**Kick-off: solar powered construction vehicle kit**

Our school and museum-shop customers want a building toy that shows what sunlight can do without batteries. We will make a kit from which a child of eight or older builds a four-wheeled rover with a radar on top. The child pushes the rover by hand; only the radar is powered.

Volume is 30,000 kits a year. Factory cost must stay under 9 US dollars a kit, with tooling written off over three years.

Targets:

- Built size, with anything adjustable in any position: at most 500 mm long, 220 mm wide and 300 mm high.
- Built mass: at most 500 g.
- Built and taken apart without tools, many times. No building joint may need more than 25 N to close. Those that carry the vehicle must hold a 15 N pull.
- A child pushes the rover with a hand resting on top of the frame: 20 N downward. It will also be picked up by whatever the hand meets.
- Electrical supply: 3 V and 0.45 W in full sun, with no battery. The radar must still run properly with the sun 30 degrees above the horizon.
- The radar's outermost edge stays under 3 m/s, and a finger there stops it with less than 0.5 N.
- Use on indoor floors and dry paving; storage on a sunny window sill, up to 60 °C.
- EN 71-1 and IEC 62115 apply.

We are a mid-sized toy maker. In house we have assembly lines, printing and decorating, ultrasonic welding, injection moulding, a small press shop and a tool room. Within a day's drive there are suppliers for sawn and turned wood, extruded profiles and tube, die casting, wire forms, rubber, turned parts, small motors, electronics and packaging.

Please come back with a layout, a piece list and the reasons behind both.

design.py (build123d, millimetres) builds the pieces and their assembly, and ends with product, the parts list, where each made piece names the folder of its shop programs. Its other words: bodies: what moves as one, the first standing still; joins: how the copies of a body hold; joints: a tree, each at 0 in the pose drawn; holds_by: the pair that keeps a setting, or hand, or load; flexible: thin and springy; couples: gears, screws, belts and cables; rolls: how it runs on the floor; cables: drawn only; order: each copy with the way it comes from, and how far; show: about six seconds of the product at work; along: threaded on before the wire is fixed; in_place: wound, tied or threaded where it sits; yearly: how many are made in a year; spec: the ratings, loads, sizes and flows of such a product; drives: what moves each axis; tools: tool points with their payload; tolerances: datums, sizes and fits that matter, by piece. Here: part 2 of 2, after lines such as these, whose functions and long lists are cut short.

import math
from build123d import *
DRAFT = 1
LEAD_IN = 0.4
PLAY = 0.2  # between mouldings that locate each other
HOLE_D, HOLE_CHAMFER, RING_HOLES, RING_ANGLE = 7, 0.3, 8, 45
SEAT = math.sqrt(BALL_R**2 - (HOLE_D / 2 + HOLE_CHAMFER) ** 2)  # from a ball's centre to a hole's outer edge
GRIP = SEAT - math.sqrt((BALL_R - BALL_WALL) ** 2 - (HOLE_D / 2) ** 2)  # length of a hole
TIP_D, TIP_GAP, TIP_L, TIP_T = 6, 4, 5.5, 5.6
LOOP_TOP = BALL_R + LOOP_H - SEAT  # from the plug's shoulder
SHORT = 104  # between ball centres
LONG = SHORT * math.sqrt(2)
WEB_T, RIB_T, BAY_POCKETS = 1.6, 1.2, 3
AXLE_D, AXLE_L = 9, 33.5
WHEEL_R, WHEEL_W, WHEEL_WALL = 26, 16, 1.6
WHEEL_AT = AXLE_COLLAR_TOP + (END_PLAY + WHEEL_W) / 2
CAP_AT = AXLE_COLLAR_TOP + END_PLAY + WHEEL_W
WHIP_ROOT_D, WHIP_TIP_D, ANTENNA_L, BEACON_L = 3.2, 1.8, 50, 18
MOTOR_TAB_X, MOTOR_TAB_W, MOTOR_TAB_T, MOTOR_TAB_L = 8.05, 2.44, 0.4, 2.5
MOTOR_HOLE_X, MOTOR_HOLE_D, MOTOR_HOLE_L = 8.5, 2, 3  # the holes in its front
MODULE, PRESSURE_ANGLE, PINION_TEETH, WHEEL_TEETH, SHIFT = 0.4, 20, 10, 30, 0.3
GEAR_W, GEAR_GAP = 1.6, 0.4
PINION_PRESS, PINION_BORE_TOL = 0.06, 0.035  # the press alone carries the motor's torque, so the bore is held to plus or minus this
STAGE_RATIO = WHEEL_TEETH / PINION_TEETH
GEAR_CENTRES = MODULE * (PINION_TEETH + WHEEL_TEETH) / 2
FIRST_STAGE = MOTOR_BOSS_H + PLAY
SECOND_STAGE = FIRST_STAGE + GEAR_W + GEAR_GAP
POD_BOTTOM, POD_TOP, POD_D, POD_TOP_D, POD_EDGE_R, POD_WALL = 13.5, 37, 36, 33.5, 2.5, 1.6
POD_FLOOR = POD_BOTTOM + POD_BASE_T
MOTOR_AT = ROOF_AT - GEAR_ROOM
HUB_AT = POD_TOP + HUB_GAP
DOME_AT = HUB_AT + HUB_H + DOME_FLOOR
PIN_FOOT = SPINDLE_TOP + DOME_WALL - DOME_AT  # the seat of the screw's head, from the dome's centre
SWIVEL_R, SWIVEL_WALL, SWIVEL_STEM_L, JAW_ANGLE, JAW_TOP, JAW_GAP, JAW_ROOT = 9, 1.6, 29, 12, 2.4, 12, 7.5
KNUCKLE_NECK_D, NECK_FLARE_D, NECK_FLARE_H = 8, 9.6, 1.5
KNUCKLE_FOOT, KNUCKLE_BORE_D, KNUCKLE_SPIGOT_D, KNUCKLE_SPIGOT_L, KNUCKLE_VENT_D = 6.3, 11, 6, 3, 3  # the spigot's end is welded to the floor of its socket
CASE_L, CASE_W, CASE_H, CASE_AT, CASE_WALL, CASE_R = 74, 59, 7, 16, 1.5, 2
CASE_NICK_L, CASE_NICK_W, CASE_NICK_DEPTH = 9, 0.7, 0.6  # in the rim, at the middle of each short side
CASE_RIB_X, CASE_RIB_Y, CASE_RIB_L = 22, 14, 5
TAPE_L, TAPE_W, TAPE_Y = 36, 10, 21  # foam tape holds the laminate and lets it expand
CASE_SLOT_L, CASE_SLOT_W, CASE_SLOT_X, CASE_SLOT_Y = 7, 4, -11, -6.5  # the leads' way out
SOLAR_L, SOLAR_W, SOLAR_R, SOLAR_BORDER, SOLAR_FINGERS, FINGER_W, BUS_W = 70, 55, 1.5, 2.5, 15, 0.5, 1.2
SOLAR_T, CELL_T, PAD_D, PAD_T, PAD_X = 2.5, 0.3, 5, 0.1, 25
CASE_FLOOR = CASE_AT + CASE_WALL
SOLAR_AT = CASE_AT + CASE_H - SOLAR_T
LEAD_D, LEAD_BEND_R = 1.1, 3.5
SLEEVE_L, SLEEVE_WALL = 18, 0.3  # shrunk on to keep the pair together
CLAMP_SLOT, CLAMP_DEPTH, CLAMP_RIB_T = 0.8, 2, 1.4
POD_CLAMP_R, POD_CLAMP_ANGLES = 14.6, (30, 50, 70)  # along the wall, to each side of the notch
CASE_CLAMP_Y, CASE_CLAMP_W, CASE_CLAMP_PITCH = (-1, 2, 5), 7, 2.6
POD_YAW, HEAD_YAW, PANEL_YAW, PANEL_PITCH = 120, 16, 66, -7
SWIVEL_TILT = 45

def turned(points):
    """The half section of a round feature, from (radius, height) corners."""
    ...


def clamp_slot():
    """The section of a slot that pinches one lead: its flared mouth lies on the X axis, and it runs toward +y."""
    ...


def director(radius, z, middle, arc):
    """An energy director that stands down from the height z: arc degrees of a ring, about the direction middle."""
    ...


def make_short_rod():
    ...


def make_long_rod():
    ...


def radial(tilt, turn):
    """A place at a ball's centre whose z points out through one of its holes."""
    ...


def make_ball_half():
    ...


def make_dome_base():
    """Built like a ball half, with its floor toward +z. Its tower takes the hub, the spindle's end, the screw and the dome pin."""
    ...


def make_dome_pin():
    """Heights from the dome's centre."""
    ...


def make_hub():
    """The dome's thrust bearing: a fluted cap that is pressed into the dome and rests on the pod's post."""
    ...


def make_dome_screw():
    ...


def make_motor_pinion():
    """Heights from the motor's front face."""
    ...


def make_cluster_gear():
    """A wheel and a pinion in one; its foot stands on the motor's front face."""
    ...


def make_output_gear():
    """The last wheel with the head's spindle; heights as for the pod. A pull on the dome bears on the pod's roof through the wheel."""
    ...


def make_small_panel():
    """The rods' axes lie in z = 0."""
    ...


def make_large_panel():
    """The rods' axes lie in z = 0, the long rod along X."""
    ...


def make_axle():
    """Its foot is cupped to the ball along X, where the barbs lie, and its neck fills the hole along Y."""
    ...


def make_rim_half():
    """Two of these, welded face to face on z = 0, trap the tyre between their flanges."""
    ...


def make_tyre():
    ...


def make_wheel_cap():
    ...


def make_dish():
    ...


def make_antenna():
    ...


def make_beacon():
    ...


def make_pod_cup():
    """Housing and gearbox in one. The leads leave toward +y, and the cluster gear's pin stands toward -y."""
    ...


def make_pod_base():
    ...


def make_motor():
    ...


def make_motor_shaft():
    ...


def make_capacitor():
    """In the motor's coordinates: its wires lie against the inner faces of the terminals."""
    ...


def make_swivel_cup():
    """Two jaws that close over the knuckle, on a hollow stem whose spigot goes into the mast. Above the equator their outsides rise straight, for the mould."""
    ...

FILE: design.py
def make_knuckle():
    shoulder, top, spigot = CASE_AT - NECK_FLARE_H, CASE_AT + KNUCKLE_SPIGOT_L, KNUCKLE_SPIGOT_D / 2
    ridge = director((KNUCKLE_SPIGOT_D + KNUCKLE_VENT_D) / 4, -top, 180, 360)
    with BuildPart() as knuckle:
        with BuildSketch(Plane.XZ):
            Circle(SWIVEL_R)
            Polygon((0, 0), (KNUCKLE_NECK_D / 2 + 0.1, 0), (KNUCKLE_NECK_D / 2 - 0.1, shoulder), (spigot, shoulder), (spigot, top), (0, top), align=None)
            Polygon((KNUCKLE_BORE_D / 2, -KNUCKLE_FOOT), (2 * SWIVEL_R, -KNUCKLE_FOOT), (2 * SWIVEL_R, top), (KNUCKLE_VENT_D / 2 - 0.2, top), (KNUCKLE_VENT_D / 2 + 0.1, SWIVEL_R - 2.5),
                    (KNUCKLE_BORE_D / 2 - 0.2, SWIVEL_R / 3), align=None, mode=Mode.INTERSECT)
        revolve(axis=Axis.Z)
        add(Rot(180, 0, 0) * ridge)
    return knuckle.part


def make_solar_case():
    floor, top, ribs = CASE_FLOOR, CASE_AT + CASE_H, SOLAR_AT - CASE_FLOOR - PLAY
    under, socket_end, pilot, slot = CASE_AT - NECK_FLARE_H, CASE_AT + KNUCKLE_SPIGOT_L, (KNUCKLE_SPIGOT_D + PLAY / 2) / 2, clamp_slot()
    with BuildPart() as case:
        with BuildSketch(Plane.XY.offset(top)):
            RectangleRounded(CASE_L, CASE_W, CASE_R)
        extrude(amount=CASE_H, dir=(0, 0, -1), taper=DRAFT)
        with BuildSketch(Plane.XY.offset(top)):
            RectangleRounded(CASE_L - 2 * CASE_WALL, CASE_W - 2 * CASE_WALL, CASE_R - 1)
        extrude(amount=CASE_H - CASE_WALL, dir=(0, 0, -1), taper=DRAFT, mode=Mode.SUBTRACT)
        with Locations((0, 0, top)):
            Box(CASE_L - 2 * (CASE_WALL - CASE_NICK_W), CASE_NICK_L, 2 * CASE_NICK_DEPTH, mode=Mode.SUBTRACT)
        with BuildSketch(Plane.XY.offset(floor)):  # ribs under the laminate
            with GridLocations(0, 2 * CASE_RIB_Y, 1, 2):
                Rectangle(CASE_L - CASE_WALL, RIB_T)
            with GridLocations(2 * CASE_RIB_X, CASE_W - CASE_WALL - CASE_RIB_L, 2, 2):
                Rectangle(RIB_T, CASE_RIB_L)
            with Locations(*[(CASE_SLOT_X, y) for y in CASE_CLAMP_Y]):
                Rectangle(CASE_CLAMP_W, RIB_T)
            Circle(KNUCKLE_SPIGOT_D / 2 + CASE_WALL)
        extrude(amount=ribs)
        for side in (1, -1):
            extrude(Pos(CASE_SLOT_X + side * CASE_CLAMP_PITCH / 2, 0, floor + ribs) * Rot(-90, 0, 0) * slot, CASE_RIB_Y / 2, both=True, mode=Mode.SUBTRACT)
        revolve(turned([(0, under), (KNUCKLE_NECK_D / 2, under), (NECK_FLARE_D / 2, CASE_AT), (0, CASE_AT)]), Axis.Z)
        revolve(turned([(0, under), (pilot + PLAY, under), (pilot, under + LEAD_IN), (pilot, socket_end), (0, socket_end)]), Axis.Z, mode=Mode.SUBTRACT)
        with BuildSketch(Plane.XY.offset(CASE_AT)):
            with Locations((CASE_SLOT_X, CASE_SLOT_Y)):
                SlotOverall(CASE_SLOT_L, CASE_SLOT_W, rotation=90)
        extrude(amount=CASE_WALL, mode=Mode.SUBTRACT)
    return case.part


def make_lead_sleeve():
    """Shrunk on the pair, which lies side by side along X."""
    with BuildPart() as sleeve:
        with BuildSketch():
            SlotOverall(2 * (LEAD_D + SLEEVE_WALL), LEAD_D + 2 * SLEEVE_WALL)
            SlotOverall(2 * LEAD_D, LEAD_D, mode=Mode.SUBTRACT)
        extrude(amount=SLEEVE_L / 2, both=True)
    return sleeve.part


def make_foam_tape():
    with BuildPart() as tape:
        with BuildSketch():
            Rectangle(TAPE_L, TAPE_W)
        extrude(amount=SOLAR_AT - CASE_FLOOR)
    return tape.part


CELL_FIELD = SOLAR_L - 2 * SOLAR_BORDER, SOLAR_W - 2 * SOLAR_BORDER


def conductor_grid():
    """The fingers along the cells and the bus bar across them."""
    with BuildSketch() as grid:
        with GridLocations(0, CELL_FIELD[1] / (SOLAR_FINGERS + 1), 1, SOLAR_FINGERS):
            Rectangle(CELL_FIELD[0], FINGER_W)
        Rectangle(BUS_W, CELL_FIELD[1])
    return grid.sketch


def make_solar_laminate():
    with BuildPart() as laminate:
        with BuildSketch():
            RectangleRounded(SOLAR_L, SOLAR_W, SOLAR_R)
        extrude(amount=SOLAR_T)
        with BuildSketch(Plane.XY.offset(SOLAR_T)):
            Rectangle(*CELL_FIELD)
        extrude(amount=-CELL_T, mode=Mode.SUBTRACT)
        with GridLocations(2 * PAD_X, 0, 2, 1):
            Cylinder(PAD_D / 2, 2 * PAD_T, mode=Mode.SUBTRACT)
    return laminate.part


def make_solar_cells():
    grid = conductor_grid()
    with BuildPart() as cells:
        with BuildSketch(Plane.XY.offset(SOLAR_T)):
            Rectangle(*CELL_FIELD)
        extrude(amount=-CELL_T)
        extrude(Pos(0, 0, SOLAR_T) * grid, -CELL_T / 2, mode=Mode.SUBTRACT)
    return cells.part


def make_solar_conductors():
    grid = conductor_grid()
    with BuildPart() as conductors:
        extrude(Pos(0, 0, SOLAR_T) * grid, -CELL_T / 2)
        with GridLocations(2 * PAD_X, 0, 2, 1):
            Cylinder(PAD_D / 2, PAD_T, align=(Align.CENTER, Align.CENTER, Align.MIN))
    return conductors.part


# The frame. Its lattice runs along the rover and along the two diagonals across it.
FORWARD, LEFT, UP = Vector(1, 0, 0), Vector(0, 1, 0), Vector(0, 0, 1)
RIGHT_UP, LEFT_UP = (UP - LEFT).normalized(), (UP + LEFT).normalized()


def node(along, across, up):
    return Vector(along * LONG / 2, across * SHORT / 2, WHEEL_R + up * SHORT / 2)


NODES = {  # centre, the direction of the ball's pole, and that of one hole in its seam
    "top": (node(0, 0, 2), RIGHT_UP, FORWARD),
    "crown": (node(2, 0, 2), FORWARD, UP),
    "right tail": (node(-1, -1, 1), FORWARD, UP),
    "left tail": (node(-1, 1, 1), FORWARD, UP),  # carries the mast
    "right side": (node(1, -1, 1), FORWARD, UP),
    "left side": (node(1, 1, 1), FORWARD, UP),
    "right shoulder": (node(3, -1, 1), RIGHT_UP, FORWARD),
    "left shoulder": (node(3, 1, 1), LEFT_UP, FORWARD),
    "rear": (node(0, 0, 0), FORWARD, UP),
    "front": (node(2, 0, 0), FORWARD, UP),
    "nose": (node(4, 0, 0), (2 * FORWARD - RIGHT_UP + 2 * LEFT_UP) / 3, LEFT_UP - FORWARD),
}
AT = {name: centre for name, (centre, pole, seam) in NODES.items()}
SHORT_RODS = [  # from, to, and the turn of its loops from level
    ("rear", "right tail", 0), ("rear", "left tail", 0), ("rear", "right side", 0), ("rear", "left side", 0), ("right tail", "left tail", 0),
    ("top", "right tail", -10), ("top", "left tail", 0), ("top", "right side", 20), ("top", "left side", 20),
    ("right side", "crown", 20), ("left side", "crown", 0), ("crown", "right shoulder", 10), ("crown", "left shoulder", 20),
    ("front", "right shoulder", 20), ("front", "left shoulder", -20), ("right shoulder", "left shoulder", 10),
    ("right shoulder", "nose", 20), ("left shoulder", "nose", 20),
]
LONG_RODS = [("rear", "front", 0), ("right tail", "right side", 0), ("left tail", "left side", 0), ("top", "crown", 0)]
SMALL_PANELS = [
    ("crown", "right shoulder", "left shoulder"), ("right shoulder", "nose", "left shoulder"),
    ("top", "left tail", "right tail"),  # closes the tail
]
LARGE_PANELS = [("right tail", "right side", "top"), ("left side", "left tail", "top")]
AXLES = [("rear", -LEFT), ("rear", LEFT), ("front", -LEFT), ("front", LEFT)]
SIDES = [("right side", RIGHT_UP), ("left side", LEFT_UP)]
FLIP = Rot(180, 0, 0)


def ball_place(name):
    centre, pole, seam = NODES[name]
    return Location(Plane(centre, x_dir=seam, z_dir=pole))


def rod_place(a, b, turn):
    way = AT[b] - AT[a]
    return Location(Plane((AT[a] + AT[b]) / 2, x_dir=UP.cross(way), z_dir=way)) * Rot(0, 0, turn)


def panel_normal(a, b, c):
    return (AT[b] - AT[a]).cross(AT[c] - AT[a]).normalized()


def panel_place(a, b, c):
    return Location(Plane(AT[a], x_dir=AT[b] - AT[a], z_dir=panel_normal(a, b, c)))


def socket(name, way, loops=FORWARD):
    """The place of a plug's shoulder in the hole of a ball that looks that way."""
    return Location(Plane(AT[name] + way * SEAT, x_dir=loops, z_dir=way))


POD = socket("top", UP) * Rot(0, 0, POD_YAW)
MOTOR = POD * Pos(0, 0, MOTOR_AT)
HEAD = socket("top", UP) * Rot(0, 0, HEAD_YAW)
DOME = HEAD * Pos(0, 0, DOME_AT)
MESH = HEAD_YAW - (POD_YAW - 90) + 180 / WHEEL_TEETH  # how far the head is turned from where a gap of its wheel faces the cluster gear
CLUSTER = MOTOR * Pos(0, -GEAR_CENTRES, 0) * Rot(0, 0, 90 - STAGE_RATIO * MESH)
ROTOR = MOTOR * Rot(0, 0, 180 / PINION_TEETH - 90 + STAGE_RATIO**2 * MESH)
HEAD_ANTENNAS = [DOME * radial(RING_ANGLE, turn) * Pos(0, 0, SEAT) * Rot(0, 0, 90) for turn in (0, 180)]
FORWARD_ANTENNAS = [socket(name, FORWARD, way) for name, way in SIDES]
ANTENNAS = [*HEAD_ANTENNAS, *FORWARD_ANTENNAS, *[socket(name, UP) for name, way in SIDES]]
BEACONS = [*[DOME * radial(RING_ANGLE, turn) * Pos(0, 0, SEAT) * Rot(0, 0, 90) for turn in (90, 270)], *[socket(name, way) for name, way in SIDES]]  # the dome's second one balances it
MAST = socket("left tail", UP)
SWIVEL = MAST * Pos(0, 0, AXLE_L + SWIVEL_STEM_L) * Rot(0, 0, PANEL_YAW)
SOLAR = SWIVEL * Rot(0, PANEL_PITCH, 0)
LAMINATE = SOLAR * Pos(0, 0, SOLAR_AT) * Rot(0, 0, 180)
WHEELS = [socket(name, way) * Pos(0, 0, WHEEL_AT) for name, way in AXLES]

# The loose loops of the twin lead, from the solar case to the pod, and the points of them from which a sleeve runs to the next
SLACK = [(-72, 38, 158), (-79, 32, 148), (-85, 22, 144), (-84, 16, 135), (-81, 10, 118), (-79, 7, 104), (-84, 2, 91), (-100, -10, 82), (-112, -23, 78),
         (-122, -24, 82), (-115, -14, 86), (-101, -1, 88), (-80, 14, 96), (-73, 8, 109), (-73, -4, 125), (-72, -16, 140), (-66, -25, 151), (-48, -23, 153), (-31, -17, 159)]
SLEEVED = (3, 10, 14)


def slack_places():
    """A place at each point of the loops: z runs along the pair, which lies side by side along X."""
    points = [(SOLAR * Pos(CASE_SLOT_X, CASE_SLOT_Y, CASE_AT)).position, *map(Vector, SLACK), (POD * Pos(0, POD_D / 2, POD_FLOOR)).position]
    runs = [(b - a).normalized() for a, b in zip(points, points[1:])]
    across, places = SOLAR.x_axis.direction, []
    for k, at in enumerate(points[1:-1]):
        way = runs[k + 1] if k in SLEEVED else runs[k] if k - 1 in SLEEVED else (runs[k] + runs[k + 1]).normalized()
        across = (across - way * across.dot(way)).normalized()
        places.append(Location(Plane(at, x_dir=across, z_dir=way)))
    return places


HANGING = slack_places()
SLEEVES = [HANGING[k] * Pos(0, 0, math.dist(SLACK[k], SLACK[k + 1]) / 2) for k in SLEEVED]

if __name__ == "__main__":
    ball_half, short_rod, long_rod, small_panel, large_panel = make_ball_half(), make_short_rod(), make_long_rod(), make_small_panel(), make_large_panel()
    axle, rim_half, tyre, wheel_cap, dish, antenna, beacon = make_axle(), make_rim_half(), make_tyre(), make_wheel_cap(), make_dish(), make_antenna(), make_beacon()
    foam_tape, lead_sleeve = make_foam_tape(), make_lead_sleeve()
    assembly = Compound(children=[
        *[ball_place(name) * side * ball_half for name in NODES for side in (Location(), FLIP)],  # Ball half
        *[rod_place(*ends) * short_rod for ends in SHORT_RODS],  # Short rod
        *[rod_place(*ends) * long_rod for ends in LONG_RODS],  # Long rod
        *[panel_place(*corners) * small_panel for corners in SMALL_PANELS],  # Small panel
        *[panel_place(*corners) * large_panel for corners in LARGE_PANELS],  # Large panel
        *[socket(name, way, UP) * axle for name, way in AXLES],  # Axle
        *[place * side * rim_half for place in WHEELS for side in (Location(), FLIP)],  # Rim half
        *[place * tyre for place in WHEELS],  # Tyre
        *[socket(name, way) * Pos(0, 0, CAP_AT) * wheel_cap for name, way in AXLES],  # Wheel cap
        *[place * Pos(0, 0, LOOP_TOP) * dish for place in HEAD_ANTENNAS],  # Red dish
        *[place * Pos(0, 0, LOOP_TOP) * dish for place in FORWARD_ANTENNAS],  # Green dish
        *[place * antenna for place in ANTENNAS],  # Antenna
        *[place * beacon for place in BEACONS],  # Beacon
        POD * make_pod_base(),  # Pod base-1
        POD * make_pod_cup(),  # Pod cup-1
        MOTOR * make_motor(),  # Motor-1
        ROTOR * make_motor_shaft(),  # Motor shaft-1
        ROTOR * make_motor_pinion(),  # Motor pinion-1
        CLUSTER * make_cluster_gear(),  # Cluster gear-1
        HEAD * make_output_gear(),  # Output gear-1
        MOTOR * make_capacitor(),  # Capacitor-1
        HEAD * Pos(0, 0, HUB_AT) * make_hub(),  # Hub-1
        DOME * FLIP * make_dome_base(),  # Dome base-1
        DOME * ball_half,  # Dome top-1
        DOME * Pos(0, 0, PIN_FOOT) * make_dome_screw(),  # Dome screw-1
        DOME * make_dome_pin(),  # Dome pin-1
        MAST * axle,  # Mast-1
        SWIVEL * Rot(0, 0, 90) * make_swivel_cup(),  # Swivel cup-1
        SOLAR * make_knuckle(),  # Knuckle-1
        SOLAR * make_solar_case(),  # Solar case-1
        *[SOLAR * Pos(0, y, CASE_FLOOR) * foam_tape for y in (-TAPE_Y, TAPE_Y)],  # Foam tape
        LAMINATE * make_solar_laminate(),  # Solar laminate-1
        LAMINATE * make_solar_cells(),  # Solar cells-1
        LAMINATE * make_solar_conductors(),  # Solar conductors-1
        *[place * lead_sleeve for place in SLEEVES],  # Lead sleeve
    ])

MOTOR_NAME = "small brushed DC motor 300, 3 V, 3500 rpm"
SOLAR_NAME = "small solar panel 3 V 0.45 W, 70 x 55 x 2.5, epoxy"
MOTOR_RPM, MOTOR_TORQUE, PANEL_TORQUE, GEAR_EFFICIENCY = 3500, 0.0005, 0.001, 0.8  # N m at its best efficiency, and at the panel's whole current
RATIO = STAGE_RATIO**2
MOTOR_THREADS = [{"male": False, "d": MOTOR_HOLE_D, "pitch": 0.4, "from": [x, 0, 0], "to": [x, 0, -MOTOR_HOLE_L]} for x in (-MOTOR_HOLE_X, MOTOR_HOLE_X)]


def moulded(folder, material, finish):
    return {"folder": folder, "material": material, "finish": finish}


def xyz(vector):
    return [round(v, 4) for v in vector]


def way_of(place):
    return place.z_axis.direction


def copies(piece, *numbers):
    return [f"{piece}-{n}" for n in numbers]


HALVES = {name: copies("Ball half", 2 * k + 1, 2 * k + 2) for k, name in enumerate(NODES)}
RODS = {(a, b): f"{piece}-{k}" for piece, rods in (("Short rod", SHORT_RODS), ("Long rod", LONG_RODS)) for k, (a, b, turn) in enumerate(rods, 1)}
PANELS = {corners: f"{piece}-{k}" for piece, panels in (("Small panel", SMALL_PANELS), ("Large panel", LARGE_PANELS)) for k, corners in enumerate(panels, 1)}
WHEEL_NAMES = ["right rear wheel", "left rear wheel", "right front wheel", "left front wheel"]
RIMS = [copies("Rim half", 2 * k + 1, 2 * k + 2) for k in range(len(AXLES))]
SOLAR_UNIT = ["Solar laminate-1", "Solar cells-1", "Solar conductors-1"]
TAPES = copies("Foam tape", 1, 2)
PLUG_L = GRIP + TIP_L + 2  # how far a plug is drawn back to be clear of its hole
CLEAR = 40  # how far a piece is brought in from


def plugged(copy, name, way):
    """The snap of a plug in a ball: in one half, or in both if its hole lies in the seam."""
    height = way.normalized().dot(NODES[name][1])
    return [[copy, half, "snap"] for half, side in zip(HALVES[name], (1, -1)) if side * height > -0.1]


def rod_between(a, b):
    return RODS.get((a, b)) or RODS[b, a]


def put(copy, way, travel=CLEAR):
    return {"put": [copy] if isinstance(copy, str) else copy, "from": xyz(Vector(way).normalized()), "travel": travel}


def group(name, first, *steps):
    return {"group": name, "steps": [{"put": [first] if isinstance(first, str) else first}, *steps]}


def add_ball(name, *others):
    """Rods go into the other balls, and this ball onto their free ends."""
    # With several rods, the frame is sprung a few degrees and the plugs go in one by one
    ways = [(AT[name] - AT[other]).normalized() for other in others]
    return [*[put(rod_between(other, name), way, PLUG_L) for other, way in zip(others, ways)], put(f"@{name} ball", sum(ways, Vector()))]


def bend(start, way, toward, angle):
    """A lead's points and directions round a bend of that angle, which leaves start along way and curves toward a direction square to it."""
    steps = [math.radians(angle * k / 4) for k in range(5)]
    return [(Vector(start) + (way * math.sin(a) + toward * (1 - math.cos(a))) * LEAD_BEND_R, way * math.cos(a) + toward * math.sin(a)) for a in steps]


def case_run(side):
    """From a pad of the solar panel through the clamp and down out of the case."""
    x, z, first, last = CASE_SLOT_X + side * CASE_CLAMP_PITCH / 2, SOLAR_AT - PLAY - CLAMP_DEPTH + LEAD_D / 2, max(CASE_CLAMP_Y) + RIB_T, min(CASE_CLAMP_Y) - RIB_T
    inward = -FORWARD * side
    return [((side * PAD_X, -LEAD_D, SOLAR_AT - LEAD_D / 2), LEFT), *bend((side * PAD_X, first, z), LEFT, inward, 90),
            *bend((x + side * LEAD_BEND_R, first + LEAD_BEND_R, z), inward, -LEFT, 90), *bend((x, last - LEAD_D, z), -LEFT, -UP, 90)]


def pod_run(side):
    """In at the pod's notch, along the wall through the clamp, and to a terminal of the motor."""
    z, outward = POD_FLOOR + PLAY + CLAMP_DEPTH / 2, FORWARD * side
    ribs = [LEFT.rotate(Axis.Z, -side * angle) for angle in POD_CLAMP_ANGLES]
    slots = [(rib * POD_CLAMP_R + UP * z, rib.cross(UP) * side) for rib in ribs]
    home = bend(*slots[-1], -ribs[-1], 180 - POD_CLAMP_ANGLES[-1])
    return [((side * LEAD_D / 2, POD_D / 2 + LEAD_BEND_R, z), -LEFT), *bend((side * LEAD_D / 2, (POD_D - POD_WALL) / 2, z), -LEFT, outward, 75),
            *slots[:-1], *home, ((side * (MOTOR_TAB_X + MOTOR_TAB_T / 2), home[-1][0].Y, z), -outward)]


def lead(side, finish):
    """From a pad of the solar panel to a terminal of the motor."""
    hanging = [((side * LEAD_D / 2, 0, 0), (0, 0, 1))]
    runs = [("solar panel", SOLAR, case_run(side)), *[("frame", place, hanging) for place in HANGING], ("frame", POD, pod_run(side * POD_SIDE))]
    through = [[body, xyz((place * Pos(at)).position), xyz(((place * Pos(way)).position - place.position).normalized())] for body, place, run in runs for at, way in run]
    return {"d": LEAD_D, "finish": finish, "through": through}


POD_SIDE = math.copysign(1, HANGING[-1].x_axis.direction.dot(POD.x_axis.direction))  # the pair doesn't cross on its way in

product = {
    "name": "Solar radar rover, ball-and-strut construction kit",
    "yearly": 30000,
    "pieces": {
        "Ball half": moulded("ball_half", "ABS", "#2f45cc plastic"),
        "Short rod": moulded("short_rod", "ABS", "#b0b3b4 plastic"),
        "Long rod": moulded("long_rod", "ABS", "#b0b3b4 plastic"),
        "Small panel": moulded("small_panel", "PC", "clear #00a6ff plastic"),
        "Large panel": moulded("large_panel", "PC", "clear #00a6ff plastic"),
        "Axle": moulded("axle", "acetal (POM)", "#1f78dc plastic"),
        "Mast": moulded("axle", "acetal (POM)", "#1f78dc plastic"),
        "Rim half": moulded("rim_half", "ABS", "#1f78dc plastic"),
        "Tyre": moulded("tyre", "TPE", "black rubber"),
        "Wheel cap": moulded("wheel_cap", "PP", "#f2dc12 plastic"),
        "Red dish": moulded("dish", "PP", "#f5303c plastic"),
        "Green dish": moulded("dish", "PP", "#12a05c plastic"),
        "Antenna": moulded("antenna", "PC", "#e4f225 plastic"),  # antenna and beacon are of a translucent, fluorescent resin
        "Beacon": moulded("beacon", "PC", "#e4f225 plastic"),
        "Pod base": moulded("pod_base", "ABS", "#e2e3e1 plastic"),
        "Pod cup": moulded("pod_cup", "ABS", "#e2e3e1 plastic"),
        "Motor pinion": moulded("motor_pinion", "acetal (POM)", "white plastic"),
        "Cluster gear": moulded("cluster_gear", "PA6", "white plastic"),
        "Output gear": moulded("output_gear", "acetal (POM)", "white plastic"),
        "Hub": moulded("hub", "acetal (POM)", "black plastic"),
        "Dome base": moulded("dome_base", "ABS", "#b8bab8 plastic"),
        "Dome top": moulded("ball_half", "ABS", "#b8bab8 plastic"),
        "Dome pin": moulded("dome_pin", "PP", "#f2dc12 plastic"),
        "Swivel cup": {**moulded("swivel_cup", "acetal (POM)", "black plastic"), "flexible": True},  # its jaws spring over the knuckle
        "Knuckle": moulded("knuckle", "ABS", "black plastic"),
        "Solar case": moulded("solar_case", "ABS", "#2a2e34 plastic"),
        "Motor": {"bought": MOTOR_NAME, "material": "steel", "finish": "zinc steel", "grams": 21.6, "threads": MOTOR_THREADS},
        "Motor shaft": {"bought": MOTOR_NAME, "material": "steel", "finish": "steel", "grams": 0.24},
        "Dome screw": {"bought": "TAPPING 2.2x6.5"},
        "Lead sleeve": {"bought": "heat-shrink sleeve 3.2, 18 long", "material": "polyolefin", "finish": "black plastic", "grams": 0.04, "flexible": True},
        "Foam tape": {"bought": "double-sided foam tape 3 mm, pad 36 x 10", "material": "foam", "finish": "white plastic", "grams": 0.2},
        "Capacitor": {"bought": "ceramic disc capacitor 100 nF 50 V", "material": "ceramic", "finish": "#c87a30 plastic", "grams": 0.15},
        "Solar laminate": {"bought": SOLAR_NAME, "material": "fibreglass and epoxy", "finish": "#b9bbb8 plastic", "grams": 14.5},
        "Solar cells": {"bought": SOLAR_NAME, "material": "silicon", "finish": "#1b2030 plastic", "grams": 1.9},
        "Solar conductors": {"bought": SOLAR_NAME, "material": "tinned copper", "finish": "tinned", "grams": 0.4},
    },
    "bodies": {
        "frame": ["Ball half-1"],
        "motor rotor": ["Motor shaft-1", "Motor pinion-1"],
        "cluster": ["Cluster gear-1"],
        "radar head": ["Output gear-1", "Hub-1", "Dome base-1", "Dome top-1", "Dome screw-1", "Dome pin-1", *copies("Red dish", 1, 2), *copies("Antenna", 1, 2), *copies("Beacon", 1, 2)],
        "solar panel": ["Knuckle-1", "Solar case-1", *TAPES, *SOLAR_UNIT],
        **{name: [*RIMS[k], f"Tyre-{k + 1}"] for k, name in enumerate(WHEEL_NAMES)},
    },
    # The welds are ultrasonic. Their energy directors are drawn as moulded, so they reach into the piece that they melt into.
    "joins": [
        *[[*pair, "weld"] for pair in (*HALVES.values(), *RIMS)],
        *[join for (a, b), copy in RODS.items() for join in plugged(copy, a, AT[b] - AT[a]) + plugged(copy, b, AT[a] - AT[b])],
        *[[copy, rod_between(a, b), "snap"] for corners, copy in PANELS.items() for a, b in zip(corners, corners[1:] + corners[:1])],
        *[join for k, (name, way) in enumerate(AXLES, 1) for join in (*plugged(f"Axle-{k}", name, way), [f"Wheel cap-{k}", f"Axle-{k}", "snap"])],
        *[[f"Tyre-{k}", half, "press"] for k, pair in enumerate(RIMS, 1) for half in pair],  # stretched 3% over the rim and trapped between its flanges
        *[join for k, (name, way) in enumerate(SIDES) for join in plugged(f"Antenna-{k + 3}", name, FORWARD) + plugged(f"Antenna-{k + 5}", name, UP) + plugged(f"Beacon-{k + 3}", name, way)],
        *[[dish, f"Antenna-{k}", "snap"] for k, dish in enumerate(copies("Red dish", 1, 2) + copies("Green dish", 1, 2), 1)],
        *[[copy, "Dome top-1", "snap"] for copy in copies("Antenna", 1, 2) + copies("Beacon", 1, 2)],
        *plugged("Pod base-1", "top", UP),
        ["Pod cup-1", "Pod base-1", "weld"],
        ["Capacitor-1", "Motor-1", "solder"],
        ["Motor-1", "Pod cup-1", "press"],
        ["Motor pinion-1", "Motor shaft-1", "press"],
        ["Hub-1", "Dome base-1", "press"],
        ["Dome top-1", "Dome base-1", "weld"],
        ["Dome pin-1", "Dome base-1", "press"],
        *plugged("Mast-1", "left tail", UP),
        ["Swivel cup-1", "Mast-1", "press"],
        ["Knuckle-1", "Solar case-1", "weld"],
        ["Solar cells-1", "Solar laminate-1", "glue"],  # potted in the laminate's epoxy as sold
        *[[tape, other, "glue"] for tape in TAPES for other in ("Solar case-1", "Solar laminate-1")],
    ],
    "joints": [
        {"name": "radar", "type": "hinge", "on": "frame", "moves": "radar head", "at": xyz((POD * Pos(0, 0, POD_TOP)).position), "axis": xyz(UP)},
        {"name": "cluster", "type": "hinge", "on": "frame", "moves": "cluster", "at": xyz((CLUSTER * Pos(0, 0, SECOND_STAGE)).position), "axis": xyz(UP)},
        {"name": "motor rotor", "type": "hinge", "on": "frame", "moves": "motor rotor", "at": xyz(MOTOR.position), "axis": xyz(UP)},
        # The panel tilts further between the jaws than toward them, and turns without a stop until the slack of its leads is used up
        {"name": "aim", "type": "ball", "on": "frame", "moves": "solar panel", "at": xyz(SWIVEL.position), "axis": xyz(UP),
         "range": [-SWIVEL_TILT, SWIVEL_TILT], "holds_by": ["Swivel cup-1", "Knuckle-1"]},  # forced past its stop, the knuckle pops out of the jaws unharmed
        *[{"name": name, "type": "hinge", "on": "frame", "moves": name, "at": xyz(place.position), "axis": xyz(LEFT)} for name, place in zip(WHEEL_NAMES, WHEELS)],
    ],
    "rolls": {"along": xyz(FORWARD), "wheels": [[name, f"Tyre-{k}"] for k, name in enumerate(WHEEL_NAMES, 1)]},
    "couples": [
        {"follows": "cluster", "drive": "radar", "ratio": -STAGE_RATIO, "between": ["Cluster gear-1", "Output gear-1"]},
        {"follows": "motor rotor", "drive": "cluster", "ratio": -STAGE_RATIO, "between": ["Motor pinion-1", "Cluster gear-1"]},
    ],
    # The head turns at 390 rpm at most. The panel's current limits the torque, so a finger stops it.
    "drives": [{"joint": "radar", "by": ["Motor-1", "Motor shaft-1"], "rated": round(MOTOR_TORQUE * RATIO * GEAR_EFFICIENCY, 4), "peak": round(PANEL_TORQUE * RATIO * GEAR_EFFICIENCY, 4),
                "speed": round(6 * MOTOR_RPM / RATIO), "brake": False}],
    "tools": [{"on": "Dome top-1", "at": xyz((DOME * Pos(SEAT, 0, 0)).position), "payload_kg": 0.01}],
    # One rail: the solar panel, 3 V and 0.15 A in full sun. The red lead runs from its plus pad, the black lead from its minus pad,
    # to the motor's two terminals, with 100 nF across them. There is no switch, driver, brake or sensor: shade stops the motor.
    # The leads are 28 AWG, soldered at both ends behind their clamps. The panel gives half the motor's stall current at most, so a held head needs no fuse.
    "cables": [lead(1, "red plastic"), lead(-1, "black plastic")],

    "order": [
        *[group(f"{name} ball", lower, put(upper, NODES[name][1])) for name, (upper, lower) in HALVES.items()],
        *[group(f"rim {k + 1}", RIMS[k][1], put(f"Tyre-{k + 1}", way), put(RIMS[k][0], way)) for k, (name, way) in enumerate(AXLES)],
        *[group(WHEEL_NAMES[k], f"Axle-{k + 1}", put(f"@rim {k + 1}", way), put(f"Wheel cap-{k + 1}", way)) for k, (name, way) in enumerate(AXLES)],
        *[group(f"radar {k}", f"Antenna-{k}", put(dish, way_of(ANTENNAS[k - 1]), ANTENNA_L)) for k, dish in enumerate(copies("Red dish", 1, 2) + copies("Green dish", 1, 2), 1)],
        group("motor", ["Motor-1", "Motor shaft-1"], put("Motor pinion-1", UP), put("Capacitor-1", -UP)),
        group("dome", "Dome base-1", put("Dome top-1", UP), put("Hub-1", -UP)),
        # The pod is filled upside down, and welded with its roof in the nest; the dome goes on afterwards.
        # The leads are soldered and pressed into their slots before the pod base and the laminate go on; the steps leave them out
        group("pod", "Pod cup-1", put("Output gear-1", -UP), put("Cluster gear-1", -UP), put("@motor", -UP), put("Pod base-1", -UP),
              put("@dome", UP), put("Dome screw-1", UP), put("Dome pin-1", UP)),
        group("mast", "Mast-1", put("Swivel cup-1", UP)),
        group("solar panel", "Solar case-1", put("Knuckle-1", -way_of(SOLAR)), put(TAPES, way_of(SOLAR)), put(SOLAR_UNIT, way_of(SOLAR)), put("@mast", -UP)),
        # The factory makes the groups above. The child plugs and clips the rest together, without tools.
        group("spine", "@crown ball", put(rod_between("top", "crown"), -FORWARD)),
        {"put": ["@right tail ball"]},
        *add_ball("left tail", "right tail"),
        *add_ball("right side", "right tail"),
        *add_ball("left side", "left tail"),
        *add_ball("rear", "right tail", "left tail", "right side", "left side"),
        *add_ball("top", "right tail", "left tail", "right side", "left side"),
        *[put(rod_between(side, "crown"), AT["crown"] - AT[side], PLUG_L) for side, way in SIDES],
        put("@spine", FORWARD, 1.5 * PLUG_L),
        *add_ball("front", "rear"),
        *add_ball("left shoulder", "crown", "front"),
        *add_ball("nose", "left shoulder"),
        *add_ball("right shoulder", "crown", "front", "left shoulder", "nose"),
        *[put(copy, panel_normal(*corners)) for corners, copy in PANELS.items()],
        *[put(f"@{wheel}", way) for wheel, (name, way) in zip(WHEEL_NAMES, AXLES)],
        *[step for k, (name, way) in enumerate(SIDES) for step in (put(f"@radar {k + 3}", FORWARD, 2 * PLUG_L), put(f"Antenna-{k + 5}", UP), put(f"Beacon-{k + 3}", way))],
        put("@pod", UP), put("@solar panel", UP),
        {"put": copies("Lead sleeve", 1, 2, 3), "in_place": "threaded"},  # they come on the leads
        *[put(f"Beacon-{k + 1}", way_of(BEACONS[k])) for k in (0, 1)],
        *[put(f"@radar {k + 1}", way_of(HEAD_ANTENNAS[k])) for k in (0, 1)],
    ],
    "show": [
        {"move": {"aim.tilt": 25, "aim.lean": 15, "aim.turn": 45}, "seconds": 1},
        {"move": {"radar": 720}, "seconds": 1.5, "steady": True},
        {"move": {"radar": 1800, "roll": 200}, "seconds": 2.5, "steady": True},
        {"move": {"radar": 2160, "aim.tilt": 0, "aim.lean": 0, "aim.turn": 0}, "seconds": 1},
    ],
    "tolerances": {"Motor pinion": {"features": [{"at": [0, 0, FIRST_STAGE + GEAR_W / 2], "size": [-PINION_BORE_TOL, PINION_BORE_TOL]}]}},
    "spec": {"grams": 400, "volts": 3, "watts": 0.45},
}
